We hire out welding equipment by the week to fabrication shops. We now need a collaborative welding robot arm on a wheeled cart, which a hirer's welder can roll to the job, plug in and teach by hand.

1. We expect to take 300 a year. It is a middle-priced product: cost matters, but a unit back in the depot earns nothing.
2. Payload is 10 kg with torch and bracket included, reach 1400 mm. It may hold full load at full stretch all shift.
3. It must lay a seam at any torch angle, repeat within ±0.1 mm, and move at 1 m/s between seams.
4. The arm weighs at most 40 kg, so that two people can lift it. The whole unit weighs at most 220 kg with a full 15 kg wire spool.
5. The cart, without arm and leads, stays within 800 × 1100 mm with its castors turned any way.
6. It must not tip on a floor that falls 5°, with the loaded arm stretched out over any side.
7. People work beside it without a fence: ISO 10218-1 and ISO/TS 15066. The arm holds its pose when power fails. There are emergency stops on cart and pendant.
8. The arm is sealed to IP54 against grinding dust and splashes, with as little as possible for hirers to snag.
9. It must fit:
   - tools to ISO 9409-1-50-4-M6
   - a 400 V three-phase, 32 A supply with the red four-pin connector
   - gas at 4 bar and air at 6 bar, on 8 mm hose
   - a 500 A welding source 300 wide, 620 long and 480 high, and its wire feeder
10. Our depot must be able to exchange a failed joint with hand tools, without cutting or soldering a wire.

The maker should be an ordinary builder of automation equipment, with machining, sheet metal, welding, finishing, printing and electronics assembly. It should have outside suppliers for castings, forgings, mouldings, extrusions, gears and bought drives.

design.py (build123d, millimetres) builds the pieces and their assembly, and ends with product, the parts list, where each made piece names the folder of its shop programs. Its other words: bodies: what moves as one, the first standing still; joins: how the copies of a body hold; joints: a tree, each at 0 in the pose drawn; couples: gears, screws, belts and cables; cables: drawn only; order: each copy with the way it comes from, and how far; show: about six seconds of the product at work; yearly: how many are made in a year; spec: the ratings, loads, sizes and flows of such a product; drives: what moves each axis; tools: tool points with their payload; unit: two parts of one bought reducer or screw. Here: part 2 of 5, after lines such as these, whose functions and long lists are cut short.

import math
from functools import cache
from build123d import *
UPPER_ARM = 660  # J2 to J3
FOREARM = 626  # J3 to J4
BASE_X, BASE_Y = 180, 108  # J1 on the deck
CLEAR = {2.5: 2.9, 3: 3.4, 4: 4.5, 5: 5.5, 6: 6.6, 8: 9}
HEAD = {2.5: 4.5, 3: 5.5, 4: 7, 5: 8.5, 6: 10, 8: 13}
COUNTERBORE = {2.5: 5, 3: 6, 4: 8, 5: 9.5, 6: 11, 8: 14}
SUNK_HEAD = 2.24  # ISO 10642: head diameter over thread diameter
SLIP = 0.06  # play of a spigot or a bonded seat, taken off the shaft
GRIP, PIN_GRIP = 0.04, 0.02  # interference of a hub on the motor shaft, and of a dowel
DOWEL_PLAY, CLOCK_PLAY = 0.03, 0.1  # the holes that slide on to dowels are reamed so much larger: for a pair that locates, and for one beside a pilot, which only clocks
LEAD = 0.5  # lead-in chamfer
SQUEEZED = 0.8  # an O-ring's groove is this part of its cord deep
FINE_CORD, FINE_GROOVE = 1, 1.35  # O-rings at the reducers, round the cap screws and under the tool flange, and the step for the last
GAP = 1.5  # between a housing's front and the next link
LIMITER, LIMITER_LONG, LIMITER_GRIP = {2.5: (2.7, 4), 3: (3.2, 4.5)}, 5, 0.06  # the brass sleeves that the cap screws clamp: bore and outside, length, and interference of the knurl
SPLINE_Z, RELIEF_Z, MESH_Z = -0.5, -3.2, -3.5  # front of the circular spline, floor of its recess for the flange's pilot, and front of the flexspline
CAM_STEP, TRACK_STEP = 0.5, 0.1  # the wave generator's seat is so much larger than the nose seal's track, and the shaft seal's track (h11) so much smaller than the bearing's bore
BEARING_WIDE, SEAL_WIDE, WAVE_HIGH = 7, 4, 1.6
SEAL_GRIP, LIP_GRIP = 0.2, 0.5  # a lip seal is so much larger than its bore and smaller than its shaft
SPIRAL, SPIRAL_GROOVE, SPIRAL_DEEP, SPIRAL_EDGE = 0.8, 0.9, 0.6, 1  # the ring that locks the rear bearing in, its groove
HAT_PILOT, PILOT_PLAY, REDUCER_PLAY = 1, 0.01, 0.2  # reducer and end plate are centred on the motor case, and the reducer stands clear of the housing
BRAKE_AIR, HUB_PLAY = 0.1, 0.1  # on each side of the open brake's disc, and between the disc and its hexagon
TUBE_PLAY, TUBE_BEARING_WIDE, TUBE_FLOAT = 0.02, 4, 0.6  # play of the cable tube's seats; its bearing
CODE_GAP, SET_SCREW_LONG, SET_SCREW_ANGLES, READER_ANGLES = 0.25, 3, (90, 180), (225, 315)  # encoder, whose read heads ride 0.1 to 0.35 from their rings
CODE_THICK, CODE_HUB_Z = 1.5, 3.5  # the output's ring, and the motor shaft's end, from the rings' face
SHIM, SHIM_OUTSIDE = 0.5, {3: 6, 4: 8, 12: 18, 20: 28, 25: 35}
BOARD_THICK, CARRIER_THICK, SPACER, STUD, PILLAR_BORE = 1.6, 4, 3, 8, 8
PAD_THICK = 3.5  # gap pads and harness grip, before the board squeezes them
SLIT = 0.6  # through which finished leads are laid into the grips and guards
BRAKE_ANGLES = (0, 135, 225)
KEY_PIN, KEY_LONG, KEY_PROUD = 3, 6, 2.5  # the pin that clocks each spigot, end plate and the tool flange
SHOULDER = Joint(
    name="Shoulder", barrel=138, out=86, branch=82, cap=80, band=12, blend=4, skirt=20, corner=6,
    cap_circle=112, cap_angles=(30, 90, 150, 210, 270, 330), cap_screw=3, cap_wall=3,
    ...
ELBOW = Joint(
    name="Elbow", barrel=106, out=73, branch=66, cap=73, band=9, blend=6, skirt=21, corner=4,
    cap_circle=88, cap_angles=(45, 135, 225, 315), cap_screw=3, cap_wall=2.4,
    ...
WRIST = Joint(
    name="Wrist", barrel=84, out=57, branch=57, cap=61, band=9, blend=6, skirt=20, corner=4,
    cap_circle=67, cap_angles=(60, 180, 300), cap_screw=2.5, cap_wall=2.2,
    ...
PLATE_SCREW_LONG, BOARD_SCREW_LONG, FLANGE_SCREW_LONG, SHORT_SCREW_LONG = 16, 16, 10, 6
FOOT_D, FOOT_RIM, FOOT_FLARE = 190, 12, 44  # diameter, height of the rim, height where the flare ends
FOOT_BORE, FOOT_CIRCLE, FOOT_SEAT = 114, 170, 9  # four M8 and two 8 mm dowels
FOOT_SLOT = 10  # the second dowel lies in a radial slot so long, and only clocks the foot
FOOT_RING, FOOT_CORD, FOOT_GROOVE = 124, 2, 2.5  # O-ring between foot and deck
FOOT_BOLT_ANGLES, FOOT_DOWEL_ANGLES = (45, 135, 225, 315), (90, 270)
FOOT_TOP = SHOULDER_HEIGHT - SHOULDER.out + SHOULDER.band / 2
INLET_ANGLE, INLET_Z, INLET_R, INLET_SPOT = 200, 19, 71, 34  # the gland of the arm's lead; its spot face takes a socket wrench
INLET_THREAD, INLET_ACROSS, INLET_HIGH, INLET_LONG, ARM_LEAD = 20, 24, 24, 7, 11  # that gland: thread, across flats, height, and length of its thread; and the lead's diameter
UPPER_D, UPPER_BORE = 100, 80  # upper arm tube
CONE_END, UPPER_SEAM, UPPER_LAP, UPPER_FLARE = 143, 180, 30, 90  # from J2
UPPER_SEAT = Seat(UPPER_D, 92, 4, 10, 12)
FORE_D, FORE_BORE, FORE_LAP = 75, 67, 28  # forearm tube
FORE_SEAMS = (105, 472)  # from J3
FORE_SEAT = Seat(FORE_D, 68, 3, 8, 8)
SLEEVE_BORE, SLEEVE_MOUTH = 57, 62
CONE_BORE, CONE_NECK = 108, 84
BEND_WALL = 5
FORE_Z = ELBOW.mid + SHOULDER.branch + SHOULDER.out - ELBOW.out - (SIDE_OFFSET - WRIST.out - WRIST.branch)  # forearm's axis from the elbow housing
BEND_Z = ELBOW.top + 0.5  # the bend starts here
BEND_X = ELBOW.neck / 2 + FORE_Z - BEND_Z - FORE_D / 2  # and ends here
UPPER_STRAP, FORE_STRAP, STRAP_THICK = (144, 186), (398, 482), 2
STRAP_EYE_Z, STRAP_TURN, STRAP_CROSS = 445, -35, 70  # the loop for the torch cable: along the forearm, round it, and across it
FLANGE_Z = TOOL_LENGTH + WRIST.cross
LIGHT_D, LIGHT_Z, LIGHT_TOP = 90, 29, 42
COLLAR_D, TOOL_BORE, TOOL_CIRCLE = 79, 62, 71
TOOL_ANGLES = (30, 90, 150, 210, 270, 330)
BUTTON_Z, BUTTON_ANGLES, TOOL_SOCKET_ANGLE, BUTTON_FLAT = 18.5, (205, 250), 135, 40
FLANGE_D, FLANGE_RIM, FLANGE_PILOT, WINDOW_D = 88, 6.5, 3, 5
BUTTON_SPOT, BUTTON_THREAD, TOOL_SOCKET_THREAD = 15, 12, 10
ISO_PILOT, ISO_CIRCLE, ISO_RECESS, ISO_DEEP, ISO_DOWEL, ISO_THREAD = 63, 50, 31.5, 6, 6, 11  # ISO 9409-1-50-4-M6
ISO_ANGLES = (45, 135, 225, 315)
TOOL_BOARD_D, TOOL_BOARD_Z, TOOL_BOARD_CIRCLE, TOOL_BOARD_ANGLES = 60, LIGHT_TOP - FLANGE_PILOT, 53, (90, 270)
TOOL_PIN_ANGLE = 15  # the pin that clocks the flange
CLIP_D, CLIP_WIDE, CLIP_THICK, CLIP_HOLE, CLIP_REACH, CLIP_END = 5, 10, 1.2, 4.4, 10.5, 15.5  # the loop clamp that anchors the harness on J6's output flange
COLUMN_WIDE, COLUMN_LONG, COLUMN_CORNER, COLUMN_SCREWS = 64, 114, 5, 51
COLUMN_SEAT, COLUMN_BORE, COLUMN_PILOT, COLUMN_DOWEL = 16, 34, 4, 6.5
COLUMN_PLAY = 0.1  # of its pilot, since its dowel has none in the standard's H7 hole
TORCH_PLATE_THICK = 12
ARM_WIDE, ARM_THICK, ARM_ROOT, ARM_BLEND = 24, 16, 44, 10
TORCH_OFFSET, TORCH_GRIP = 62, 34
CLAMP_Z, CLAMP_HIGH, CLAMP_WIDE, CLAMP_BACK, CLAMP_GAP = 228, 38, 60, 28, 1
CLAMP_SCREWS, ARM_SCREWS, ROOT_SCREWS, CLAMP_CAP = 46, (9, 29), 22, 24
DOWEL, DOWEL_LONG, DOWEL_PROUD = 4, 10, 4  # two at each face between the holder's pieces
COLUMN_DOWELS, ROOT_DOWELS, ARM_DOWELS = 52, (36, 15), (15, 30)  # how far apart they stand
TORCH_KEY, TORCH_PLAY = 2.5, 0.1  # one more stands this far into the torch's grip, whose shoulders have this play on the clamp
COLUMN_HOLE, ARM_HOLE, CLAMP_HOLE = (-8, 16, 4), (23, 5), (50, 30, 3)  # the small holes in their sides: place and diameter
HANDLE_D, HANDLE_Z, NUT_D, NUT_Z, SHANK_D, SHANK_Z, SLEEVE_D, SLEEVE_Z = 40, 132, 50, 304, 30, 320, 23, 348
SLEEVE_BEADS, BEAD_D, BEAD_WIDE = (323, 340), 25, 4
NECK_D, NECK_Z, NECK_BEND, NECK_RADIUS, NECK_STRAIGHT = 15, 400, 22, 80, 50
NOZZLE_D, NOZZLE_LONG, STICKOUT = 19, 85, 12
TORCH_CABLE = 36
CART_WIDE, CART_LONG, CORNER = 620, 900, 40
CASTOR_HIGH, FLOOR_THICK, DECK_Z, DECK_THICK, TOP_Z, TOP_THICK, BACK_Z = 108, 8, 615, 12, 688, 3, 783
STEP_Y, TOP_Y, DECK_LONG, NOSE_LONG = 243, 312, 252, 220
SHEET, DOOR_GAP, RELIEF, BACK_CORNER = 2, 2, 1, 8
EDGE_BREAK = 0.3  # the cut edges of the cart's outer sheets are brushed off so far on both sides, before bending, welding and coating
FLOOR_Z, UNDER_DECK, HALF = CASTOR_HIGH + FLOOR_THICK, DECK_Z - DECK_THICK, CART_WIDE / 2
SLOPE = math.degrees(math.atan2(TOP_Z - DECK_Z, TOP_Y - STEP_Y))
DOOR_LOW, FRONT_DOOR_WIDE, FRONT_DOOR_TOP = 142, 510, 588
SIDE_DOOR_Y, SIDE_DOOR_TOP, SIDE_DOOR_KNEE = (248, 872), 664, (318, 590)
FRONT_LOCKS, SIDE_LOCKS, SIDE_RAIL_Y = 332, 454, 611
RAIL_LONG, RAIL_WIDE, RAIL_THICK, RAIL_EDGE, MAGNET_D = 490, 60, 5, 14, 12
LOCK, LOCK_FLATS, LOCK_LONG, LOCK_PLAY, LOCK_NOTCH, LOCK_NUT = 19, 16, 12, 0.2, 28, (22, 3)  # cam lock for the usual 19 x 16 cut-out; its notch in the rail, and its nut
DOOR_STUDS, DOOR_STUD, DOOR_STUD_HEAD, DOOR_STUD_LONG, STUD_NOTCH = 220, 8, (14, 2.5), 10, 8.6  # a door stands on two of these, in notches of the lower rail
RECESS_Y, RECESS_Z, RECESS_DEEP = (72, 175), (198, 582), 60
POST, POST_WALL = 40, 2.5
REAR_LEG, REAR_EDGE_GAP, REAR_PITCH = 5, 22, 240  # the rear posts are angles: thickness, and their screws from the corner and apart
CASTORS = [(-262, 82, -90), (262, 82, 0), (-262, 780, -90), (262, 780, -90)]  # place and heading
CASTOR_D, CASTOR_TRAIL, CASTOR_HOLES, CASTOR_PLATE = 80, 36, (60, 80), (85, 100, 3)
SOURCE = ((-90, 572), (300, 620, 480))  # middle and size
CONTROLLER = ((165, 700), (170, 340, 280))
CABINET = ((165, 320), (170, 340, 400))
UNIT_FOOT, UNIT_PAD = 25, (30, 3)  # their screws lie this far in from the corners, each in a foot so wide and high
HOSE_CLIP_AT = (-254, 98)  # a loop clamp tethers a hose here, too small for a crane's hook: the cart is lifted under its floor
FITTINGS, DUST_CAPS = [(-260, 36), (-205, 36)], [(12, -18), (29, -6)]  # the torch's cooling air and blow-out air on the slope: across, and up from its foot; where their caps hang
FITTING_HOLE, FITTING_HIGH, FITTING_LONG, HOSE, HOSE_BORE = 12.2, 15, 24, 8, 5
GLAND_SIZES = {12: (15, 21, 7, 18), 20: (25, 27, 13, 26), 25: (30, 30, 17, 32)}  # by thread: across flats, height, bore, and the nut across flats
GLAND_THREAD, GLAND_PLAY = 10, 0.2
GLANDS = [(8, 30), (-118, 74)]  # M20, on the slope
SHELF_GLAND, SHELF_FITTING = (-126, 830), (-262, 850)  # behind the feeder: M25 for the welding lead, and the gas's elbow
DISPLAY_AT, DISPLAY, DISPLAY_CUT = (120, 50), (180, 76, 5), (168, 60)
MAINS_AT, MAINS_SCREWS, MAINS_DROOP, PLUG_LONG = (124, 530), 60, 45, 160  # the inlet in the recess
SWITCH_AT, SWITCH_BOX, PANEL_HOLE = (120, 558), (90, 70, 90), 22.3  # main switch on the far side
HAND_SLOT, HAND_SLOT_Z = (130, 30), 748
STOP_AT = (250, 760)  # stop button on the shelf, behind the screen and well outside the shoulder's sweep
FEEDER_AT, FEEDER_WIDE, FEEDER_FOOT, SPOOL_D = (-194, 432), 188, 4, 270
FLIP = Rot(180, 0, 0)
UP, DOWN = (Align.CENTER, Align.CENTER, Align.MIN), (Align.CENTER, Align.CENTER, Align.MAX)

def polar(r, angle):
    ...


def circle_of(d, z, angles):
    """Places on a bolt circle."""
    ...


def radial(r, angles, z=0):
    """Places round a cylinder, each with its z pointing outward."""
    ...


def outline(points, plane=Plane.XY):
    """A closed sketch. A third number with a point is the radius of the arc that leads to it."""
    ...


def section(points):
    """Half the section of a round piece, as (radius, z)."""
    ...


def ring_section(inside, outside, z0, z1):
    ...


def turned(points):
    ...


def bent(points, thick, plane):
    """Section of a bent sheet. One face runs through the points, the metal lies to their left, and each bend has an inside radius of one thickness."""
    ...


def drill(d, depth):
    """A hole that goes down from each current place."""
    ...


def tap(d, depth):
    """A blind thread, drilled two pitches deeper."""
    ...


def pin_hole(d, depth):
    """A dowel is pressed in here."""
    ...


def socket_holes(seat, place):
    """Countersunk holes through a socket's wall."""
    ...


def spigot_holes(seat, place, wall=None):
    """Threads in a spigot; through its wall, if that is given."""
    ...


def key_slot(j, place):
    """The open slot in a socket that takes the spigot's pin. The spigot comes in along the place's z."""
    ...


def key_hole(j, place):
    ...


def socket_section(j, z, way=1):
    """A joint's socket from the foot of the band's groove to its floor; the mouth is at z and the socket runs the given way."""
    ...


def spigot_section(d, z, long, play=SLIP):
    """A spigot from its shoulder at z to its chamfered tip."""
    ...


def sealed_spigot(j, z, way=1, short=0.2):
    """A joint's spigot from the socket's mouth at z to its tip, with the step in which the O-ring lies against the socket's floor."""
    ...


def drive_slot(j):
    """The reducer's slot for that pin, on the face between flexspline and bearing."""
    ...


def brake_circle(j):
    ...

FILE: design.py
@cache
def make_flexspline(j):
    """A thin hat: toothed rim, sleeve, diaphragm and the flange that is clamped in the housing."""
    r, flange, rim, web = j.teeth / 2 - 0.8, j.hat_bore / 2, (j.ring - REDUCER_PLAY) / 2, j.case_z + HAT_PILOT + 0.8
    with BuildPart() as hat:
        revolve(section([(r, MESH_Z), (r + 1, MESH_Z), (r + 1, j.ring_z), (r + 0.6, j.ring_z - 1), (r + 0.6, web + 1.2), (r + 1.2, web + 0.6), (flange, web + 0.6),
                         (flange, j.hat_z), (rim, j.hat_z), (rim, j.case_z), (flange, j.case_z), (flange, web), (r + 1, web), (r, web + 1)]), Axis.Z)
        with Locations(circle_of(j.ring_circle, j.hat_z, j.bolt_angles)):
            drill(CLEAR[j.bolt], j.hat_thick)
        extrude(drive_slot(j), -j.hat_thick, mode=Mode.SUBTRACT)
    return hat.part


@cache
def make_wave_generator(j):
    """Cam and flexible ball bearing, drawn round."""
    r, bore, front = j.teeth / 2 - 0.85, (j.nose + CAM_STEP - GRIP) / 2, MESH_Z - 0.1
    ball = 0.07 * j.teeth
    return turned([(bore, front), (r - 2 - ball, front), (r - 2 - ball, front - 1), (r - 1.2, front - 1), (r - 1.2, front), (r, front), (r, j.ring_z), (r - 1.2, j.ring_z), (r - 1.2, j.ring_z + 1),
                   (r - 2 - ball, j.ring_z + 1), (r - 2 - ball, j.ring_z), (bore + 3, j.ring_z), (bore + 3, j.ring_z - 2), (bore, j.ring_z - 2)])


@cache
def make_stator(j):
    with BuildPart() as stack:
        with BuildSketch(Plane.XY.offset(j.stack_z)):
            Circle(j.stator / 2)
            Circle(j.air / 2, mode=Mode.SUBTRACT)
            with PolarLocations(j.air / 2, 18):
                Rectangle(2.4, 1.2, mode=Mode.SUBTRACT)  # slot mouths
        extrude(amount=-j.stack)
    return stack.part


@cache
def make_windings(j):
    inner, outer = j.air / 2 + 1.3, j.stator / 2 - j.rim
    with BuildPart() as coils:
        for z, way in ((j.stack_z, 1), (j.stack_z - j.stack, -1)):
            h, c = way * j.winding, 0.3 * j.winding
            revolve(section([(inner, z), (outer, z), (outer, z + 0.7 * h), (outer - c, z + h), (inner + c, z + h), (inner, z + 0.7 * h)]), Axis.Z)
    return coils.part


@cache
def make_rotor(j):
    r = j.air / 2 - 0.6
    with BuildPart() as ring:
        with BuildSketch(Plane.XY.offset(j.stack_z + 2)):
            Circle(r)
            Circle(j.rotor / 2, mode=Mode.SUBTRACT)
            with PolarLocations(r, 20):
                Rectangle(4, 0.5, mode=Mode.SUBTRACT)  # between the magnets
        extrude(amount=-j.stack - 4)
    return ring.part


@cache
def make_bearing_outer_ring(bore, outside, wide):
    wall, out = (outside - bore) / 2, outside / 2
    r, edge, ball = out - 0.35 * wall, wall / 20, wall / 4
    return turned([(r, 0), (out - edge, 0), (out, edge), (out, wide - edge), (out - edge, wide), (r, wide), (r, wide / 2 + ball / 1.2), (r, wide / 2 - ball / 1.2, 1.03 * ball)])


@cache
def make_bearing_inner_ring(bore, outside, wide):
    """With the balls as one round ridge."""
    wall, r = (outside - bore) / 2, bore / 2
    land, edge = r + 0.35 * wall, wall / 20
    with BuildPart() as ring:
        with BuildSketch(Plane.XZ):
            Polygon((r + edge, 0), (land, 0), (land, wide), (r + edge, wide), (r, wide - edge), (r, edge), align=None)
            with Locations((r + wall / 2, wide / 2)):
                Circle(wall / 4)
        revolve(axis=Axis.Z)
    return ring.part


def shaft_bearing(j):
    return j.journal, j.bearing, BEARING_WIDE


def tube_bearing(j):
    return j.tube_seat, j.tube_bearing, TUBE_BEARING_WIDE


@cache
def make_wave_spring(j):
    """Three waves, at the working height. It keeps the shaft pressed back against the wave generator's thrust, and so the encoder at its gap."""
    rise = (WAVE_HIGH - j.wave_thick) / 2
    edges = [Edge.make_spline([(*polar(r, a), rise + rise * math.cos(math.radians(3 * a))) for a in range(0, 360, 10)], periodic=True) for r in (j.bearing / 2 - 2.8, j.bearing / 2 - 0.2)]
    with BuildPart() as spring:
        extrude(Face.make_surface_from_curves(*edges), amount=j.wave_thick, dir=(0, 0, 1))
    return spring.part


@cache
def make_spiral_ring(j):
    """Two flat turns, drawn as one ring."""
    outside = j.bearing + 2 * SPIRAL_DEEP
    return turned(ring_section(outside - 2 * (1.9 if j is WRIST else 2.4), outside, 0, SPIRAL))


@cache
def make_o_ring(bore, cord):
    with BuildPart() as ring:
        Torus((bore + cord) / 2, cord / 2)
    return ring.part


@cache
def make_lip_seal(shaft, bore):
    r, out, w = (shaft - LIP_GRIP) / 2, (bore + SEAL_GRIP) / 2, SEAL_WIDE
    return turned([(out - 0.3, w), (out, w - 0.3), (out, 0.3), (out - 0.3, 0), (out - 1, 0), (out - 1, w - 1), (r + 1.7, w - 1), (r + 1.5, 0.3), (r + 0.8, 0.3), (r, 1), (r, 1.3), (r + 0.8, w - 1), (r + 0.9, w)])


def brake_places(j, z):
    return circle_of(brake_circle(j), z, BRAKE_ANGLES)


@cache
def make_brake_body(j):
    """Friction plate, three spacers and the magnet with its coil and springs."""
    with BuildPart() as body:
        revolve(section(ring_section(j.nose + 9, j.brake, j.brake_z, j.brake_z - 1.5)), Axis.Z)
        revolve(section(ring_section(j.nose + 3, j.brake, j.brake_z - 6, j.brake_z - j.brake_long)), Axis.Z)
        with Locations(brake_places(j, j.brake_z)):
            Cylinder(CLEAR[j.small] / 2 + 0.8, j.brake_long, align=DOWN)
            drill(CLEAR[j.small], j.brake_long)
    return body.part


@cache
def make_brake_armature(j):
    with BuildPart() as plate:
        revolve(section(ring_section(j.nose + 9, j.brake, j.brake_z - 3.7, j.brake_z - 6)), Axis.Z)
        with Locations(brake_places(j, j.brake_z)):
            drill(CLEAR[j.small] + 1.7, 7)
    return plate.part


@cache
def make_brake_hub(j):
    """Pressed on the shaft: its collar clamps the rear bearing, and its hexagon drives the disc."""
    bore, collar, front, z = (j.nose - GRIP) / 2, j.journal / 2 + 2, j.rear_z - BEARING_WIDE, j.brake_z
    with BuildPart() as hub:
        with BuildSketch(Plane.XY.offset(z - 1)):
            RegularPolygon(j.nose / 2 + 2, 6, major_radius=False)
            Circle(j.nose / 2 + 4, mode=Mode.INTERSECT)
            Circle(bore, mode=Mode.SUBTRACT)
        extrude(amount=-4.5)
        revolve(section(ring_section(2 * bore, 2 * collar, front, z - 1)), Axis.Z)
    return hub.part


@cache
def make_brake_disc(j):
    """Slides on the hub, so that the armature presses it on to the friction plate and both faces grip."""
    with BuildPart() as disc:
        with BuildSketch(Plane.XY.offset(j.brake_z - 1.5 - BRAKE_AIR)):
            Circle(brake_circle(j) / 2 - CLEAR[j.small] / 2 - 1.5)
            RegularPolygon(j.nose / 2 + 2 + HUB_PLAY / 2, 6, major_radius=False, mode=Mode.SUBTRACT)
        extrude(amount=2 * BRAKE_AIR - 2.2)
    return disc.part


def set_screws(j, out):
    """So far out from the motor shaft."""
    return radial(j.nose / 2 + out, SET_SCREW_ANGLES, j.code_z + CODE_HUB_Z + 2.5)


@cache
def make_motor_code_ring(j):
    """Its hub sits against the shaft's end and is held by two set screws."""
    bore, hub, z = (j.nose + TUBE_PLAY) / 2, j.nose / 2 + SET_SCREW_LONG + LEAD, j.code_z + CODE_HUB_Z
    with BuildPart() as ring:
        revolve(section([(bore - 1, z), (bore, z), (bore, z + 4.5), (hub, z + 4.5), (hub, z + 0.5), (j.track + 4, z + 0.5), (j.track + 4, j.code_z), (j.track, j.code_z), (j.track, z - 0.6), (bore - 1, z - 0.6)]), Axis.Z)
        with Locations(set_screws(j, SET_SCREW_LONG + LEAD)):
            drill(2.5, SET_SCREW_LONG + 1)
    return ring.part


@cache
def make_output_code_ring(j):
    """Lies between the shim on the tube's shoulder and the tube's bearing."""
    r, z = j.tube_seat / 2, j.code_z
    return turned([(r, z + CODE_THICK), (j.track - 0.5, z + CODE_THICK), (j.track - 0.5, z), (r + 1, z), (r + 1, j.reader_z), (r, j.reader_z)])


@cache
def make_code_reader(j):
    """One board with a read head over each ring; it is centred on the tube's bearing."""
    with BuildPart() as reader:
        revolve(section(ring_section(j.tube_bearing + TUBE_PLAY, j.reader, 0, BOARD_THICK)), Axis.Z)
        with Locations(circle_of(j.reader_circle, BOARD_THICK, READER_ANGLES)):
            drill(CLEAR[2.5], BOARD_THICK)
        with Locations((2.5 - j.track, 0, BOARD_THICK), (0, j.track + 2, BOARD_THICK)):
            Box(4, 4, j.code_z - j.reader_z - CODE_GAP, align=UP)
    return reader.part


@cache
def make_cable_guard(j):
    """Rubber, with two ribs that grip the bore; slit, so that it goes in after the leads."""
    r = j.tube_bore / 2
    ribs = [spot for z in (-4, -2) for spot in ((r - 0.2, z), (r + 0.3, z + 1), (r - 0.2, z + 1.2))]
    with BuildPart() as guard:
        revolve(section([(r - 0.8, -4), *ribs, (r - 0.2, 0), (r + 1.5, 0), (r + 1.5, 1), (r + 1, 1.5), (r, 1.5), (r - 0.8, 0.7)]), Axis.Z)
        with Locations((-r, 0, 0)):
            Box(r, SLIT, 10, mode=Mode.SUBTRACT)
    return guard.part


@cache
def make_gap_pad(j):
    """Between the back of a half bridge and the carrier."""
    with BuildPart() as pad:
        Box(*j.pad[2:], PAD_THICK, align=DOWN)
    return pad.part


@cache
def make_shim(d):
    """DIN 988."""
    return turned(ring_section(d, SHIM_OUTSIDE[d], 0, SHIM))


@cache
def make_limiter(d):
    """Knurled; drawn plain, with its lead-in."""
    bore, r = (size / 2 for size in LIMITER[d])
    return turned([(bore, 0), (r - 0.15, 0), (r, 0.3), (r, LIMITER_LONG), (bore, LIMITER_LONG)])


@cache
def make_spacer(d, long=SPACER):
    return turned(ring_section(d + 0.2, 2 * d, 0, long))


@cache
def make_pillar(d, long):
    """Hexagon standoff with a stud."""
    with BuildPart() as standoff:
        with BuildSketch():
            RegularPolygon({2.5: 5, 3: 5.5, 4: 7}[d] / 2, 6, major_radius=False)
        extrude(amount=long)
        Cylinder(d / 2, STUD, align=DOWN)
        with Locations((0, 0, long)):
            drill(d, PILLAR_BORE)
    return standoff.part


@cache
def make_cap_screw(d, long):
    """ISO 4762."""
    with BuildPart() as screw:
        revolve(section([(0, -long), (0.38 * d, -long), (d / 2, 0.12 * d - long), (d / 2, 0), (HEAD[d] / 2, 0), (HEAD[d] / 2, 0.9 * d), (0.45 * HEAD[d], d), (0, d)]), Axis.Z)
        with BuildSketch(Plane.XY.offset(d)):
            RegularPolygon({2.5: 2, 3: 2.5, 4: 3, 5: 4, 6: 5, 8: 6}[d] / 2, 6, major_radius=False)
        extrude(amount=-0.55 * d, mode=Mode.SUBTRACT)
    return screw.part


@cache
def make_sunk_screw(d, long):
    """ISO 10642."""
    with BuildPart() as screw:
        revolve(section([(0, -long), (0.4 * d, -long), (d / 2, 0.1 * d - long), (d / 2, -0.62 * d), (SUNK_HEAD * d / 2, 0), (0, 0)]), Axis.Z)
        with BuildSketch():
            RegularPolygon({3: 2, 4: 2.5}[d] / 2, 6, major_radius=False)
        extrude(amount=-0.44 * d, mode=Mode.SUBTRACT)
    return screw.part


@cache
def make_button_screw(d, long):
    """ISO 7380."""
    r = {5: 4.75, 8: 7}[d]
    with BuildPart() as screw:
        revolve(section([(0, -long), (d / 2 - 0.5, -long), (d / 2, 0.5 - long), (d / 2, 0), (r, 0), (r, 0.08 * d), (0.9 * r, 0.22 * d), (0.42 * r, 0.55 * d), (0, 0.55 * d)]), Axis.Z)
        with BuildSketch(Plane.XY.offset(0.55 * d)):
            RegularPolygon({5: 3, 8: 5}[d] / 2, 6, major_radius=False)
        extrude(amount=-0.33 * d, mode=Mode.SUBTRACT)
    return screw.part


@cache
def make_set_screw(d, long):
    """ISO 4026."""
    with BuildPart() as screw:
        revolve(section([(0, -long), (0.38 * d, -long), (d / 2, 0.12 * d - long), (d / 2, 0), (0, 0)]), Axis.Z)
        with BuildSketch():
            RegularPolygon(0.26 * d, 6, major_radius=False)
        extrude(amount=-0.47 * d, mode=Mode.SUBTRACT)
    return screw.part


@cache
def make_dowel(d, long):
    """ISO 2338."""
    edge = 0.4 if d == 4 else 0.3
    return turned([(0, 0), (d / 2 - edge, 0), (d / 2, edge), (d / 2, long - edge), (d / 2 - edge, long), (0, long)])


# ================================================================ foot and links
def foot_section():
    j, r = SHOULDER, FOOT_D / 2
    return [(FOOT_BORE / 2, 0), (r - LEAD, 0), (r, LEAD), (r, FOOT_RIM - LEAD), (r - LEAD, FOOT_RIM), (j.neck / 2, FOOT_FLARE, 33), *socket_section(j, FOOT_TOP, -1), (FOOT_BORE / 2, FOOT_TOP - j.band - 1)]


FOOT_SOCKET = Pos(0, 0, FOOT_TOP - SHOULDER.band / 2) * FLIP
INLET = radial(INLET_R, [INLET_ANGLE], INLET_Z)[0]
FOOT_HOLE_AT, FOOT_SLOT_AT = circle_of(FOOT_CIRCLE, 0, FOOT_DOWEL_ANGLES)


@cache
def make_foot():
    with BuildPart() as foot:
        revolve(section(foot_section()), Axis.Z)
        with Locations(circle_of(FOOT_CIRCLE, FOOT_SEAT, FOOT_BOLT_ANGLES)):
            drill(CLEAR[8], FOOT_SEAT)
            Cylinder(COUNTERBORE[8] / 2, FOOT_FLARE, align=UP, mode=Mode.SUBTRACT)
        with Locations(FOOT_HOLE_AT * FLIP):
            drill(8 + DOWEL_PLAY, FOOT_SEAT)
        with BuildSketch(), Locations(FOOT_SLOT_AT):
            SlotOverall(FOOT_SLOT, 8 + DOWEL_PLAY, rotation=FOOT_DOWEL_ANGLES[1])
        extrude(amount=FOOT_SEAT, mode=Mode.SUBTRACT)
        revolve(section(ring_section(FOOT_RING, FOOT_RING + 2 * FOOT_GROOVE, 0, SQUEEZED * FOOT_CORD)), Axis.Z, mode=Mode.SUBTRACT)
        with Locations(INLET):
            Cylinder(INLET_SPOT / 2, 30, align=UP, mode=Mode.SUBTRACT)
            drill(INLET_THREAD, INLET_R - FOOT_BORE / 2 + 2)
        socket_holes(SHOULDER.seat, FOOT_SOCKET)
        key_slot(SHOULDER, FOOT_SOCKET)
    return foot.part


def cone_section():
    j, r, bore, floor = SHOULDER, UPPER_D / 2, UPPER_SEAT.spigot / 2, UPPER_SEAM - UPPER_LAP - LEAD
    spigot = sealed_spigot(j, j.mouth, -1)[::-1]
    return [(CONE_BORE / 2, spigot[0][1]), *spigot, (j.neck / 2, j.mouth), (j.neck / 2, j.mouth + 3), (r, CONE_END, 260), (r, UPPER_SEAM),
            (bore + LEAD, UPPER_SEAM), (bore, UPPER_SEAM - LEAD), (bore, floor), (CONE_NECK / 2, floor), (CONE_NECK / 2, CONE_END), (CONE_BORE / 2, j.mouth + 14)]


UPPER_SCREWS = Pos(0, 0, UPPER_SEAM - UPPER_LAP / 2)


@cache
def make_shoulder_cone():
    """z runs along the upper arm from J2."""
    with BuildPart() as cone:
        revolve(section(cone_section()), Axis.Z)
        spigot_holes(SHOULDER.seat, Pos(0, 0, SHOULDER.branch), (SHOULDER.seat.spigot - CONE_BORE) / 2)
        key_hole(SHOULDER, Pos(0, 0, SHOULDER.branch))
        socket_holes(UPPER_SEAT, UPPER_SCREWS)
    return cone.part


def upper_tube_section():
    j, r, end = ELBOW, UPPER_D / 2, UPPER_ARM - ELBOW.mouth
    spigot = sealed_spigot(j, end)
    return [(UPPER_BORE / 2, UPPER_SEAM - UPPER_LAP), *spigot_section(UPPER_SEAT.spigot, UPPER_SEAM, -UPPER_LAP)[::-1], (r, UPPER_SEAM), (r, end - UPPER_FLARE), (j.neck / 2, end),
            *spigot, (UPPER_BORE / 2, spigot[-1][1])]


@cache
def make_upper_arm_tube():
    with BuildPart() as tube:
        revolve(section(upper_tube_section()), Axis.Z)
        spigot_holes(UPPER_SEAT, UPPER_SCREWS, (UPPER_SEAT.spigot - UPPER_BORE) / 2)
        spigot_holes(ELBOW.seat, Pos(0, 0, UPPER_ARM - ELBOW.branch), (ELBOW.seat.spigot - UPPER_BORE) / 2)
        key_hole(ELBOW, Pos(0, 0, UPPER_ARM - ELBOW.branch))
    return tube.part


FORE_AXIS = Location(Plane((0, 0, FORE_Z), x_dir=(0, 0, -1), z_dir=(1, 0, 0)))  # the forearm, seen from J3's output
FORE_SCREWS = [Pos(0, 0, FORE_SEAMS[0] + FORE_LAP / 2), Pos(0, 0, FORE_SEAMS[1] - FORE_LAP / 2)]


def quarter_turn(first, last, steps=6):
    """Circles fanned about the bend's inner corner, their radius easing from the first to the last."""
    circles = []
    for k in range(steps + 1):
        ease = (k / steps) ** 2 * (3 - 2 * k / steps)
        middle = BEND_X + (FORE_D - ELBOW.neck) / 2 * ease
        circles.append(Pos(BEND_X, 0, BEND_Z) * Rot(0, 90 * k / steps, 0) * Pos(-middle, 0, 0) * Wire.make_circle(first + (last - first) * ease))
    return Solid.make_loft(circles)


@cache
def bend_skin(stock=0):
    """The bend as cast; stock lengthens both ends."""
    with BuildPart() as skin:
        add(quarter_turn(ELBOW.neck / 2, FORE_D / 2))
        with Locations((0, 0, BEND_Z)):
            Cylinder(ELBOW.neck / 2, BEND_Z - GAP + stock, align=DOWN)
        with Locations(FORE_AXIS * Pos(0, 0, BEND_X)):
            Cylinder(FORE_D / 2, FORE_SEAMS[0] + FORE_LAP - BEND_X + stock, align=UP)
    return skin.part


@cache
def bend_room(past=0):
    """What the core leaves in the bend."""
    mouth, bore = ELBOW.seat.spigot / 2 - 3.5, FORE_D / 2 - BEND_WALL
    with BuildPart() as room:
        add(quarter_turn(mouth, bore))
        with Locations((0, 0, BEND_Z)):
            Cylinder(mouth, BEND_Z + past, align=DOWN)
        with Locations(FORE_AXIS):
            end = FORE_SEAMS[0] + FORE_LAP + 1 + past
            add(turned([(0, BEND_X), (bore, BEND_X), (bore, FORE_SEAMS[0] - 25), (SLEEVE_BORE / 2, FORE_SEAMS[0] - 5), (SLEEVE_BORE / 2, end), (0, end)]))
    return room.part


@cache
def make_forearm_bend():
    """Cast quarter turn from J3's output flange into the forearm tube."""
    j, tip = ELBOW, FORE_SEAMS[0] + FORE_LAP
    with BuildPart() as bend:
        add(bend_skin())
        add(bend_room(), mode=Mode.SUBTRACT)
        add(turned([(j.barrel / 2, GAP + j.band), *socket_section(j, GAP)[1:], (0, j.top), (0, 0), (j.barrel / 2, 0)]), mode=Mode.SUBTRACT)
        with Locations(FORE_AXIS):
            add(turned([(FORE_D, FORE_SEAMS[0]), *spigot_section(FORE_SEAT.spigot, FORE_SEAMS[0], FORE_LAP), (FORE_D, tip)]), mode=Mode.SUBTRACT)
        socket_holes(j.seat, Pos(0, 0, j.mid))
        key_slot(j, Pos(0, 0, j.mid))
        spigot_holes(FORE_SEAT, FORE_AXIS * FORE_SCREWS[0], (FORE_SEAT.spigot - SLEEVE_BORE) / 2)
    return bend.part


def forearm_tube_section():
    (a, b), r, bore, deep = FORE_SEAMS, FORE_D / 2, FORE_SEAT.spigot / 2, FORE_LAP + LEAD
    return [(bore + LEAD, a), (r, a), (r, b), (bore + LEAD, b), (bore, b - LEAD), (bore, b - deep), (FORE_BORE / 2, b - deep), (FORE_BORE / 2, a + deep), (bore, a + deep), (bore, a + LEAD)]


@cache
def make_forearm_tube():
    """z runs along the forearm from J3."""
    with BuildPart() as tube:
        revolve(section(forearm_tube_section()), Axis.Z)
        for place in FORE_SCREWS:
            socket_holes(FORE_SEAT, place)
    return tube.part


def wrist_sleeve_section():
    j, seam, end = WRIST, FORE_SEAMS[1], FOREARM - WRIST.mouth
    spigot = sealed_spigot(j, end)
    return [(SLEEVE_BORE / 2, seam - FORE_LAP), *spigot_section(FORE_SEAT.spigot, seam, -FORE_LAP)[::-1], (FORE_D / 2, seam), (FORE_D / 2, FORE_STRAP[1]), (j.neck / 2, end),
            *spigot, (SLEEVE_MOUTH / 2, spigot[-1][1]), (SLEEVE_MOUTH / 2, seam + 12), (SLEEVE_BORE / 2, seam + 7)]


@cache
def make_wrist_sleeve():
    with BuildPart() as sleeve:
        revolve(section(wrist_sleeve_section()), Axis.Z)
        spigot_holes(FORE_SEAT, FORE_SCREWS[1], (FORE_SEAT.spigot - SLEEVE_BORE) / 2)
        spigot_holes(WRIST.seat, Pos(0, 0, FOREARM - WRIST.branch), (WRIST.seat.spigot - SLEEVE_MOUTH) / 2)
        key_hole(WRIST, Pos(0, 0, FOREARM - WRIST.branch))
    return sleeve.part


@cache
def make_upper_strap():
    return turned(ring_section(UPPER_D, UPPER_D + 2 * STRAP_THICK, *UPPER_STRAP))


STRAP_EYE = Rot(0, 0, STRAP_TURN) * Pos((FORE_D + TORCH_CABLE) / 2 + STRAP_THICK + 1, 0, STRAP_EYE_Z) * Rot(STRAP_CROSS, 0, 0)


@cache
def make_forearm_strap():
    """A wrap round the forearm with a loop for the torch cable."""
    with BuildPart() as strap:
        revolve(section(ring_section(FORE_D, FORE_D + 2 * STRAP_THICK, *FORE_STRAP)), Axis.Z)
        with Locations(STRAP_EYE):
            add(turned(ring_section(TORCH_CABLE + 2, TORCH_CABLE + 3 + 2 * STRAP_THICK, -15, 15)))
    return strap.part


@cache
def make_base_gland():
    """Body and dome nut, tightened on the lead. It goes on to the lead before the plugs do, and they pass through its tapped hole."""
    r, neck, body = INLET_THREAD / 2, INLET_ACROSS / 2 - 1.5, INLET_HIGH / 4
    with BuildPart() as gland:
        revolve(section([(0, -INLET_LONG), (r, -INLET_LONG), (r, 0), (neck, 0), (neck, INLET_HIGH - 4), (ARM_LEAD / 2 + 2, INLET_HIGH), (0, INLET_HIGH)]), Axis.Z)
        add([hexagon(INLET_ACROSS, 0, body), hexagon(INLET_ACROSS, body + 3, INLET_HIGH - 5)])
        with Locations((0, 0, INLET_HIGH)):
            drill(GLAND_SIZES[INLET_THREAD][2], INLET_HIGH + INLET_LONG)
    return gland.part


# ================================================================ tool end; z starts at the front of J6
def tool_body_section():
    j, bore, step = WRIST, TOOL_BORE / 2, LIGHT_TOP - SQUEEZED * FINE_CORD
    return [*socket_section(j, GAP)[::-1], (j.neck / 2, LIGHT_Z), ((COLLAR_D - SLIP) / 2, LIGHT_Z), ((COLLAR_D - SLIP) / 2, LIGHT_TOP - LEAD), (COLLAR_D / 2 - LEAD, LIGHT_TOP),
            (bore + FINE_GROOVE, LIGHT_TOP), (bore + FINE_GROOVE, step), (bore + 0.3, step), (bore, step - 0.3), (bore, j.top)]


BUTTONS = radial(BUTTON_FLAT, BUTTON_ANGLES, BUTTON_Z)
TOOL_SOCKET = radial(BUTTON_FLAT, [TOOL_SOCKET_ANGLE], BUTTON_Z)[0]
TOOL_PIN = circle_of(TOOL_CIRCLE, LIGHT_TOP, [TOOL_PIN_ANGLE])[0]

WINDOWS = radial(COLLAR_D / 2, [a + 30 for a in TOOL_ANGLES], TOOL_BOARD_Z - 3)


@cache
def make_tool_body():
    wall = BUTTON_FLAT - TOOL_BORE / 2 + 1
    with BuildPart() as body:
        revolve(section(tool_body_section()), Axis.Z)
        socket_holes(WRIST.seat, Pos(0, 0, WRIST.mid))
        key_slot(WRIST, Pos(0, 0, WRIST.mid))
        with Locations(circle_of(TOOL_CIRCLE, LIGHT_TOP, TOOL_ANGLES)):
            tap(3, 8)
        with Locations(TOOL_PIN):
            pin_hole(KEY_PIN, KEY_LONG - KEY_PROUD)
        for place, d in [*((button, BUTTON_THREAD) for button in BUTTONS), (TOOL_SOCKET, TOOL_SOCKET_THREAD)]:
            with Locations(place):
                Cylinder(BUTTON_SPOT / 2, 3, align=UP, mode=Mode.SUBTRACT)
                drill(d, wall)
        with Locations(WINDOWS):  # the board's lamps shine through these
            drill(WINDOW_D, wall)
    return body.part


def light_ring_section():
    r, bore = LIGHT_D / 2, (COLLAR_D + SLIP) / 2
    return [(bore + LEAD, LIGHT_Z), (WRIST.neck / 2, LIGHT_Z), (r, LIGHT_Z + 6), (r, LIGHT_TOP), (bore, LIGHT_TOP), (bore, LIGHT_Z + LEAD)]


@cache
def make_light_ring():
    return turned(light_ring_section())


def tool_flange_section():
    r, rim, pilot, recess = FLANGE_D / 2, LIGHT_TOP + FLANGE_RIM, (ISO_PILOT - SLIP / 2) / 2, ISO_RECESS / 2
    relief = TOOL_BOARD_CIRCLE / 2 - 3.5
    return [(0, TOOL_BOARD_Z + 1), (relief, TOOL_BOARD_Z + 1), (relief, TOOL_BOARD_Z), *spigot_section(TOOL_BORE, LIGHT_TOP, -FLANGE_PILOT)[::-1], (r, LIGHT_TOP), (r, rim - 1), (r - 1, rim),
            (pilot, rim), (pilot, FLANGE_Z - LEAD), (pilot - LEAD, FLANGE_Z), (recess + LEAD, FLANGE_Z), (recess, FLANGE_Z - LEAD), (recess, FLANGE_Z - ISO_DEEP), (0, FLANGE_Z - ISO_DEEP)]


@cache
def make_tool_flange():
    """ISO 9409-1-50-4-M6."""
    with BuildPart() as flange:
        revolve(section(tool_flange_section()), Axis.Z)
        with Locations(circle_of(ISO_CIRCLE, FLANGE_Z, ISO_ANGLES)):
            tap(6, ISO_THREAD)
        with Locations(circle_of(ISO_CIRCLE, FLANGE_Z, [0])):
            drill(ISO_DOWEL, ISO_DEEP)
        with Locations(circle_of(TOOL_CIRCLE, LIGHT_TOP + FLANGE_RIM, TOOL_ANGLES)):
            drill(CLEAR[3], FLANGE_RIM)
            drill(COUNTERBORE[3], 3.3)
        with Locations(TOOL_PIN * FLIP):
            drill(KEY_PIN + CLOCK_PLAY, KEY_PROUD + LEAD)
        with Locations([spot * FLIP for spot in circle_of(TOOL_BOARD_CIRCLE, TOOL_BOARD_Z, TOOL_BOARD_ANGLES)]):
            tap(2.5, SHORT_SCREW_LONG)
    return flange.part


@cache
def make_tool_board():
    """Bare."""
    with BuildPart() as board:
        Cylinder(TOOL_BOARD_D / 2, BOARD_THICK, align=UP)
        with Locations(circle_of(TOOL_BOARD_CIRCLE, BOARD_THICK, TOOL_BOARD_ANGLES)):
            drill(2.8, BOARD_THICK)
    return board.part


@cache
def make_clip(d=CLIP_D, hole=CLIP_HOLE):
    """Nylon loop clamp, screwed shut: the screw stands at the origin, and the harness or hose runs along x."""
    r, legs = d / 2, 2 * CLIP_THICK
    with BuildPart() as clip:
        with BuildSketch(Plane.YZ):
            with Locations((CLIP_REACH, r + CLIP_THICK)):
                Circle(r + CLIP_THICK)
            with Locations((CLIP_REACH, 0)):
                Rectangle(CLIP_END, legs, align=(Align.MAX, Align.MIN))
            with Locations((CLIP_REACH, r + CLIP_THICK)):
                Circle(r, mode=Mode.SUBTRACT)
        extrude(amount=CLIP_WIDE / 2, both=True)
        fillet(clip.edges().filter_by(Axis.Z).group_by(Axis.Y)[0], 0.4 * CLIP_WIDE)
        with Locations((0, 0, legs)):
            drill(hole, legs)
    return clip.part


@cache
def make_button_body():
    return turned([(0, -16), (5, -16), (5, -12), (6, -12), (6, 0), (7, 0), (7, 0.8), (6.2, 1.5), (4.6, 1.5), (4.6, -2), (0, -2)])


@cache
def make_button_plunger():
    return turned([(0, -2), (2, -2), (2, -0.5), (4.5, -0.5), (4.5, 1.8), (0, 1.8)])


@cache
def make_tool_socket():
    return turned([(0, -12), (5, -12), (5, 0), (6.5, 0), (6.5, 3), (4, 3), (4, -4), (2.7, -4), (2.7, 2.5), (0, 2.5)])


# ================================================================ torch holder and torch; z starts at the flange's face
PLATE_TOP = COLUMN_LONG + TORCH_PLATE_THICK
CLAMP_X = TORCH_OFFSET - CLAMP_BACK
CORNER_SCREWS = [(x * COLUMN_SCREWS / 2, y * COLUMN_SCREWS / 2) for x in (-1, 1) for y in (-1, 1)]
ROOT_PLACES = [(x * ROOT_SCREWS / 2, 0) for x in (-1, 1)]
ARM_PLACES = [Pos(CLAMP_X - ARM_THICK, 0, CLAMP_Z + z) * Rot(0, -90, 0) for z in ARM_SCREWS]
CLAMP_PLACES = [Pos(TORCH_OFFSET + CLAMP_CAP, y * CLAMP_SCREWS / 2, CLAMP_Z + CLAMP_HIGH / 2) * Rot(0, 90, 0) for y in (-1, 1)]
# Each dowel's place lies on the face from which it stands, with z toward the next piece
COLUMN_PINS = [Pos(side * COLUMN_DOWELS / 2, 0, COLUMN_LONG) for side in (-1, 1)]
ROOT_PINS = [Pos(side * ROOT_DOWELS[0] / 2, -side * ROOT_DOWELS[1] / 2, PLATE_TOP) * FLIP for side in (-1, 1)]
ARM_PINS = [Pos(CLAMP_X, side * ARM_DOWELS[0] / 2, CLAMP_Z + (CLAMP_HIGH + side * ARM_DOWELS[1]) / 2) * Rot(0, -90, 0) for side in (-1, 1)]
TORCH_PIN = Pos(TORCH_OFFSET - TORCH_GRIP / 2, 0, CLAMP_Z + CLAMP_HIGH / 2) * Rot(0, 90, 0)
COLUMN_SIDE = Pos(COLUMN_HOLE[0], -COLUMN_WIDE / 2, COLUMN_HOLE[1]) * Rot(90, 0, 0)
ARM_SIDE = Pos(ARM_ROOT / 2, 0, PLATE_TOP + ARM_HOLE[0]) * Rot(0, 90, 0)
CLAMP_SIDE = Pos(CLAMP_HOLE[0], CLAMP_WIDE / 2, CLAMP_Z + CLAMP_HOLE[1]) * Rot(-90, 0, 0)


@cache
def make_torch_column():
    with BuildPart() as column:
        with BuildSketch():
            RectangleRounded(COLUMN_WIDE, COLUMN_WIDE, COLUMN_CORNER)
        extrude(amount=COLUMN_LONG)
        revolve(section([(0, 0), *spigot_section(ISO_RECESS, 0, -COLUMN_PILOT, COLUMN_PLAY), (0, -COLUMN_PILOT)]), Axis.Z)
        with Locations(circle_of(ISO_CIRCLE, COLUMN_LONG, ISO_ANGLES)):
            drill(CLEAR[6], COLUMN_LONG)
            drill(COUNTERBORE[6], COLUMN_LONG - COLUMN_SEAT)
        with Locations((0, 0, COLUMN_LONG)):
            drill(COLUMN_BORE, COLUMN_LONG - COLUMN_SEAT)
        with Locations([spot * FLIP for spot in circle_of(ISO_CIRCLE, 0, [0])]):
            pin_hole(ISO_DOWEL, COLUMN_DOWEL)
        with Locations([(x, y, COLUMN_LONG) for x, y in CORNER_SCREWS]):
            tap(5, 12)
        with Locations(COLUMN_PINS):
            pin_hole(DOWEL, DOWEL_LONG - DOWEL_PROUD)
        with Locations(COLUMN_SIDE):
            drill(COLUMN_HOLE[2], COLUMN_HOLE[2])
    return column.part


@cache
def make_torch_plate():
    with BuildPart() as plate:
        with BuildSketch(Plane.XY.offset(COLUMN_LONG)):
            RectangleRounded(COLUMN_WIDE + 2, COLUMN_WIDE + 2, COLUMN_CORNER)
        extrude(amount=TORCH_PLATE_THICK)
        with Locations([(x, y, PLATE_TOP) for x, y in CORNER_SCREWS]):
            drill(CLEAR[5], TORCH_PLATE_THICK)
            drill(COUNTERBORE[5], 5.5)
        with Locations([Pos(x, y, COLUMN_LONG) * FLIP for x, y in ROOT_PLACES]):
            drill(CLEAR[6], TORCH_PLATE_THICK)
            drill(COUNTERBORE[6], 6.5)
        with Locations([place * FLIP for place in COLUMN_PINS + ROOT_PINS]):
            drill(DOWEL + DOWEL_PLAY, DOWEL_PROUD + LEAD)
    return plate.part


def torch_arm_outline():
    root, back, end = ARM_ROOT / 2, CLAMP_X - ARM_THICK, CLAMP_Z + CLAMP_HIGH
    return [(-root, PLATE_TOP), (root, PLATE_TOP), (root, PLATE_TOP + 30), (CLAMP_X, CLAMP_Z - 12), (CLAMP_X, end), (back, end), (back, CLAMP_Z), (-root, PLATE_TOP + 12)]


@cache
def make_torch_arm():
    with BuildPart() as arm:
        corners = torch_arm_outline()
        extrude(outline(corners, Plane.XZ), ARM_WIDE / 2, both=True)
        fillet([arm.edges().sort_by_distance((x, 0, z))[0] for x, z in (corners[2], corners[6])], ARM_BLEND)
        with Locations([Pos(x, y, PLATE_TOP) * FLIP for x, y in ROOT_PLACES]):
            tap(6, 12)
        with Locations(ARM_PLACES):
            drill(CLEAR[5], ARM_THICK)
            drill(COUNTERBORE[5], 5.5)
        with Locations(ROOT_PINS):
            pin_hole(DOWEL, DOWEL_LONG - DOWEL_PROUD)
        with Locations([place * FLIP for place in ARM_PINS]):
            drill(DOWEL + DOWEL_PLAY, DOWEL_PROUD + LEAD)
        with Locations(ARM_SIDE):
            drill(ARM_HOLE[1], ARM_ROOT)
    return arm.part


def clamp_outline(way, thick):
    """Half of the split clamp, seen along the torch."""
    x, y, far = TORCH_OFFSET + way * CLAMP_GAP / 2, CLAMP_WIDE / 2, TORCH_OFFSET + way * thick
    mouth = math.sqrt(TORCH_GRIP ** 2 - CLAMP_GAP ** 2) / 2
    bevel = 10 if way < 0 else 1
    return [(x, mouth), (x, y), (far - way * bevel, y), (far, y - bevel), (far, bevel - y), (far - way * bevel, -y), (x, -y), (x, -mouth), (TORCH_OFFSET + way * TORCH_GRIP / 2, 0, -way * TORCH_GRIP / 2),
            (x, mouth, -way * TORCH_GRIP / 2)]


@cache
def make_torch_clamp():
    with BuildPart() as clamp:
        extrude(outline(clamp_outline(-1, CLAMP_BACK)[1:], Plane.XY.offset(CLAMP_Z)), CLAMP_HIGH, dir=(0, 0, 1))
        with Locations([place * Pos(0, 0, -ARM_THICK) for place in ARM_PLACES]):
            drill(5, CLAMP_BACK - TORCH_GRIP / 2 + 1)
        with Locations([place * Pos(0, 0, -CLAMP_CAP - CLAMP_GAP / 2) for place in CLAMP_PLACES]):
            tap(6, 14)
        with Locations(ARM_PINS):
            pin_hole(DOWEL, DOWEL_LONG - DOWEL_PROUD)
        with Locations(TORCH_PIN * Pos(0, 0, TORCH_KEY)):
            pin_hole(DOWEL, DOWEL_LONG)
        with Locations(CLAMP_SIDE):
            drill(CLAMP_HOLE[2], CLAMP_HOLE[2])
    return clamp.part


@cache
def make_clamp_cap():
    with BuildPart() as cap:
        extrude(outline(clamp_outline(1, CLAMP_CAP)[1:], Plane.XY.offset(CLAMP_Z)), CLAMP_HIGH, dir=(0, 0, 1))
        with Locations(CLAMP_PLACES):
            drill(CLEAR[6], CLAMP_CAP)
            drill(COUNTERBORE[6], 6.5)
    return cap.part


@cache
def make_torch_body():
    start, end = CLAMP_Z - TORCH_PLAY / 2, CLAMP_Z + CLAMP_HIGH + TORCH_PLAY / 2
    with BuildPart() as body:
        revolve(section([(0, HANDLE_Z), (HANDLE_D / 2, HANDLE_Z), (HANDLE_D / 2, start), (TORCH_GRIP / 2, start), (TORCH_GRIP / 2, end), (NUT_D / 2 - 1, end), (NUT_D / 2, end + 1),
                         (NUT_D / 2, NUT_Z - 3), (NUT_D / 2 - 3, NUT_Z), (SHANK_D / 2, NUT_Z), (SHANK_D / 2, SHANK_Z), (0, SHANK_Z)]), Axis.Z)
        with Locations(Pos(-TORCH_OFFSET, 0, 0) * TORCH_PIN * FLIP):
            drill(DOWEL, TORCH_KEY + LEAD)
    return body.part


NOZZLE = Pos(-NECK_RADIUS, 0, NECK_Z) * Rot(0, -NECK_BEND, 0) * Pos(NECK_RADIUS, 0, NECK_STRAIGHT)


@cache
def make_torch_neck():
    with BuildPart() as neck:
        revolve(section([(0, SHANK_Z), (SLEEVE_D / 2, SHANK_Z), (SLEEVE_D / 2, SLEEVE_Z - 2), (NECK_D / 2, SLEEVE_Z), (NECK_D / 2, NECK_Z), (0, NECK_Z)]), Axis.Z)
        with Locations([(0, 0, z) for z in SLEEVE_BEADS]):
            Cylinder(BEAD_D / 2, BEAD_WIDE)
        with BuildSketch(Plane.XY.offset(NECK_Z)):
            Circle(NECK_D / 2)
        revolve(axis=Axis((-NECK_RADIUS, 0, NECK_Z), (0, -1, 0)), revolution_arc=NECK_BEND)
        with Locations(NOZZLE):
            Cylinder(NECK_D / 2, NECK_STRAIGHT, align=DOWN)
    return neck.part


@cache
def make_torch_nozzle():
    """Gas nozzle, contact tip and the wire's end."""
    r, end = NOZZLE_D / 2, NOZZLE_LONG
    return turned([(0, 0), (r - 1, 0), (r, 1), (r, end - 20), (r - 2, end), (r - 3, end), (r - 2, end - 25), (3, end - 25), (3, end - 4), (2, end), (0.6, end), (0.6, end + STICKOUT), (0, end + STICKOUT)])


# ================================================================ the cart's made pieces
FRONT = Location(Plane((0, SHEET, 0), x_dir=(1, 0, 0), z_dir=(0, -1, 0)))  # sheets that face the front: across, up, outward
LEFT, RIGHT = (Location(Plane((x, 0, 0), x_dir=(0, 1, 0), z_dir=(1, 0, 0))) for x in (-HALF, HALF - SHEET))
REAR = Pos(0, CART_LONG - SHEET, 0) * FRONT
ON_SLOPE = Pos(0, STEP_Y, DECK_Z) * Rot(SLOPE, 0, 0)  # across, up the slope, outward
ON_RECESS = Location(Plane((RECESS_DEEP - HALF, sum(RECESS_Y) / 2, sum(RECESS_Z) / 2), x_dir=(0, 0, 1), z_dir=(-1, 0, 0)))  # up, to the rear, outward
RECESS_LONG, RECESS_WIDE = RECESS_Z[1] - RECESS_Z[0], RECESS_Y[1] - RECESS_Y[0]
MAINS = Pos(MAINS_AT[1] - sum(RECESS_Z) / 2, MAINS_AT[0] - sum(RECESS_Y) / 2)
UNDER_TOP = TOP_Z - TOP_THICK
ON_SHELF, STOP_PLACE = Pos(*SHELF_FITTING, TOP_Z) * Rot(0, 0, 180), Pos(*STOP_AT, TOP_Z)


def corners(wide, long, middle=(0, 0)):
    return [(middle[0] + x * wide / 2, middle[1] + y * long / 2) for x in (-1, 1) for y in (-1, 1)]


def unit_screws(unit):
    return corners(unit[1][0] - 2 * UNIT_FOOT, unit[1][1] - 2 * UNIT_FOOT, unit[0])


FEEDER_FEET = corners(FEEDER_WIDE - 30, 300, (0, 176))
FEEDER_HOLES = [(FEEDER_AT[0] + x, FEEDER_AT[1] + y) for x, y in FEEDER_FEET]
CASTOR_SCREWS = [spot for x, y, _ in CASTORS for spot in corners(*CASTOR_HOLES, (x, y))]
UNIT_SCREWS = [spot for unit in (SOURCE, CONTROLLER, CABINET) for spot in unit_screws(unit)]
BASE_SCREWS, BASE_DOWELS = ([(BASE_X + x, BASE_Y + y) for x, y in (polar(FOOT_CIRCLE / 2, a) for a in angles)] for angles in (FOOT_BOLT_ANGLES, FOOT_DOWEL_ANGLES))


def cut_edges(sheet, thick):
    """All edges of a sheet but those across its thickness and along its bends."""
    smooth = {edge for face in sheet.faces().filter_by(GeomType.CYLINDER) for edge in face.edges().filter_by(GeomType.LINE)}
    return [edge for edge in sheet.edges() if edge not in smooth and abs(edge.length - thick) > 0.001]


def plan(long):
    """Floor and deck from above."""
    return [(CORNER - HALF, 0), (HALF - CORNER, 0), (HALF, CORNER), (HALF, long), (-HALF, long), (-HALF, CORNER)]


@cache
def make_floor():
    with BuildPart() as floor:
        extrude(outline(plan(CART_LONG)), FLOOR_THICK)
        chamfer(cut_edges(floor, FLOOR_THICK), EDGE_BREAK)
        with Locations([(x, y, FLOOR_THICK) for x, y in CASTOR_SCREWS]):
            drill(8, FLOOR_THICK)
        with Locations([(x, y, FLOOR_THICK) for x, y in UNIT_SCREWS]):
            drill(CLEAR[8], FLOOR_THICK)
    return floor.part


@cache
def make_deck():
    with BuildPart() as deck:
        extrude(outline(plan(DECK_LONG)), DECK_THICK)
        chamfer(cut_edges(deck, DECK_THICK), EDGE_BREAK)
        with Locations([(x, y, DECK_THICK) for x, y in BASE_SCREWS]):
            drill(8, DECK_THICK)
        with Locations([(x, y, DECK_THICK) for x, y in BASE_DOWELS]):
            drill(8 - PIN_GRIP, 8)
        with Locations((*HOSE_CLIP_AT, DECK_THICK)):
            drill(5, DECK_THICK)
    return deck.part


def front_door_outline(gap=0):
    x, low, top = FRONT_DOOR_WIDE / 2 + gap, DOOR_LOW - gap, FRONT_DOOR_TOP + gap
    return [(-x, low), (x, low), (x, top), (-x, top)]


def side_door_outline(gap=0):
    (front, rear), (knee_y, knee_z), low, top = SIDE_DOOR_Y, SIDE_DOOR_KNEE, DOOR_LOW - gap, SIDE_DOOR_TOP + gap
    return [(front - gap, low), (rear + gap, low), (rear + gap, top), (knee_y - 0.4 * gap, top), (front - gap, knee_z + 0.4 * gap)]


NOSE = [(-HALF, NOSE_LONG), (-HALF, CORNER), (CORNER - HALF, 0), (HALF - CORNER, 0), (HALF, CORNER), (HALF, NOSE_LONG)]


@cache
def make_nose_wall():
    """The front with both corners, standing as in the cart."""
    with BuildPart() as wall:
        extrude(bent(NOSE, SHEET, Plane.XY.offset(FLOOR_Z)), UNDER_DECK - FLOOR_Z)
        extrude(outline(front_door_outline(DOOR_GAP), Plane(FRONT)), SHEET, both=True, mode=Mode.SUBTRACT)
        with Locations(LEFT * Pos(sum(RECESS_Y) / 2, sum(RECESS_Z) / 2)):
            Box(RECESS_WIDE, RECESS_LONG, 3 * SHEET, mode=Mode.SUBTRACT)
        with Locations(RIGHT * Pos(*SWITCH_AT, SHEET)):
            drill(PANEL_HOLE, SHEET)
        chamfer(cut_edges(wall, SHEET), EDGE_BREAK)
    return wall.part


@cache
def make_recess():
    """A pan behind the opening in the left wall."""
    deep = RECESS_DEEP - SHEET
    with BuildPart() as pan:
        for span, other, plane in ((RECESS_LONG, RECESS_WIDE, Plane.XZ), (RECESS_WIDE, RECESS_LONG, Plane.YZ)):
            extrude(bent([(span / 2, deep), (span / 2, 0), (-span / 2, 0), (-span / 2, deep)], SHEET, plane), other / 2 - SHEET - RELIEF, both=True)
        with Locations(MAINS):
            drill(25 + GLAND_PLAY, SHEET)
            with Locations(corners(MAINS_SCREWS, MAINS_SCREWS)):
                drill(CLEAR[5], SHEET)
    return pan.part


def side_frame_outline():
    rise = math.tan(math.radians(SLOPE))
    foot = STEP_Y + TOP_THICK / math.sin(math.radians(SLOPE))  # where the slope's underside meets the deck
    knee = foot + (UNDER_TOP - DECK_Z) / rise
    return [(NOSE_LONG, FLOOR_Z), (CART_LONG, FLOOR_Z), (CART_LONG, UNDER_TOP), (knee + 3, UNDER_TOP), (knee - 2, UNDER_TOP - 2 * rise), (DECK_LONG, DECK_Z + (DECK_LONG - foot) * rise),
            (DECK_LONG, UNDER_DECK), (NOSE_LONG, UNDER_DECK)]


@cache
def make_side_frame():
    with BuildPart() as frame:
        extrude(outline(side_frame_outline()), SHEET)
        extrude(outline(side_door_outline(DOOR_GAP)), SHEET, mode=Mode.SUBTRACT)
        chamfer(cut_edges(frame, SHEET), EDGE_BREAK)
    return frame.part


SLOPE_START = TOP_THICK / math.tan(math.radians(SLOPE))  # its lower edge stands on the deck
TOP = [(CART_LONG - TOP_THICK, BACK_Z), (CART_LONG - TOP_THICK, TOP_Z), (TOP_Y, TOP_Z), (STEP_Y + polar(SLOPE_START, SLOPE)[0], DECK_Z + polar(SLOPE_START, SLOPE)[1])]


@cache
def make_top():
    """Slope, shelf and back board, standing as in the cart."""
    with BuildPart() as top:
        extrude(bent(TOP, TOP_THICK, Plane.YZ), HALF, both=True)
        fillet(top.edges().filter_by(Axis.Y).group_by(Axis.Z)[-1], BACK_CORNER)
        with Locations([*(ON_SLOPE * Pos(*spot) for spot in FITTINGS), ON_SHELF]):
            drill(FITTING_HOLE, TOP_THICK)
        with Locations([ON_SLOPE * Pos(*spot) for spot in GLANDS]):
            drill(20 + GLAND_PLAY, TOP_THICK)
        with Locations(STOP_PLACE):
            drill(PANEL_HOLE, TOP_THICK)
        with Locations((*SHELF_GLAND, TOP_Z)):
            drill(25 + GLAND_PLAY, TOP_THICK)
        with Locations([(x, y, TOP_Z) for x, y in FEEDER_HOLES]):
            drill(CLEAR[6], TOP_THICK)
        with Locations(ON_SLOPE * Pos(*DISPLAY_AT)):
            Box(*DISPLAY_CUT, TOP_THICK, align=DOWN, mode=Mode.SUBTRACT)
        with BuildSketch(Plane(REAR)):
            with Locations((0, HAND_SLOT_Z)):
                SlotOverall(*HAND_SLOT)
        extrude(amount=TOP_THICK, mode=Mode.SUBTRACT)
        seam = top.edges().sort_by(Axis.Z)[0]  # it stands on the deck and is welded there
        chamfer([edge for edge in cut_edges(top, TOP_THICK) if edge != seam], EDGE_BREAK)
    return top.part


POST_VENT = Pos(0, -POST / 2, POST) * Rot(90, 0, 0)  # lets the air out while it is welded
REAR_LONG = UNDER_TOP - FLOOR_Z
REAR_THREADS = [Pos(REAR_EDGE_GAP, 0, REAR_LONG / 2 + k * REAR_PITCH) * Rot(90, 0, 0) for k in (-1, 0, 1)]
REAR_POSTS = [Pos(SHEET - HALF, CART_LONG - SHEET, UNDER_TOP) * FLIP, Pos(HALF - SHEET, CART_LONG - SHEET, FLOOR_Z) * Rot(0, 0, 180)]


@cache
def make_deck_post():
    with BuildPart() as tube:
        with BuildSketch():
            RectangleRounded(POST, POST, 2 * POST_WALL)
            RectangleRounded(POST - 2 * POST_WALL, POST - 2 * POST_WALL, POST_WALL, mode=Mode.SUBTRACT)
        extrude(amount=UNDER_DECK - FLOOR_Z)
        with Locations(POST_VENT):
            drill(5, POST_WALL)
    return tube.part


@cache
def make_rear_post():
    with BuildPart() as angle:
        extrude(outline([(0, 0), (POST, 0), (POST, REAR_LEG), (REAR_LEG, REAR_LEG), (REAR_LEG, POST), (0, POST)]), REAR_LONG)
        with Locations(REAR_THREADS):
            drill(5, REAR_LEG)
    return angle.part


RAIL_LINE = RAIL_EDGE - RAIL_WIDE  # locks, studs and magnet lie on it


@cache
def make_rail():
    """A door lies against two of these, each with a magnet: it stands on its studs in the lower, and its locks' cams turn behind the upper."""
    with BuildPart() as rail:
        with BuildSketch():
            Rectangle(RAIL_LONG, RAIL_WIDE, align=(Align.CENTER, Align.MAX))
            for side in (-1, 1):
                for span, wide, top in ((DOOR_STUDS, STUD_NOTCH, RAIL_LINE + DOOR_STUD / 2), (FRONT_LOCKS, LOCK_NOTCH, RAIL_LINE + LOCK_NOTCH / 2)):
                    with Locations((side * span / 2, top - RAIL_WIDE / 2)):
                        SlotOverall(RAIL_WIDE, wide, rotation=90, mode=Mode.SUBTRACT)
                with Locations((side * (SIDE_LOCKS - LOCK_NOTCH + RAIL_WIDE) / 2, RAIL_LINE + (LOCK_NOTCH - RAIL_WIDE) / 2)):  # the outer notches run on to the ends
                    RectangleRounded(RAIL_WIDE, RAIL_WIDE, LOCK_NOTCH / 2, mode=Mode.SUBTRACT)
            with Locations((0, RAIL_LINE)):
                Circle(MAGNET_D / 2 + 0.1, mode=Mode.SUBTRACT)
        extrude(amount=-RAIL_THICK)
    return rail.part


def lock_outline(play=0):
    """A cam lock's body, with its two flats."""
    with BuildSketch() as body:
        Circle((LOCK + play) / 2)
        Rectangle(LOCK_FLATS + play, 2 * LOCK, mode=Mode.INTERSECT)
    return body.sketch
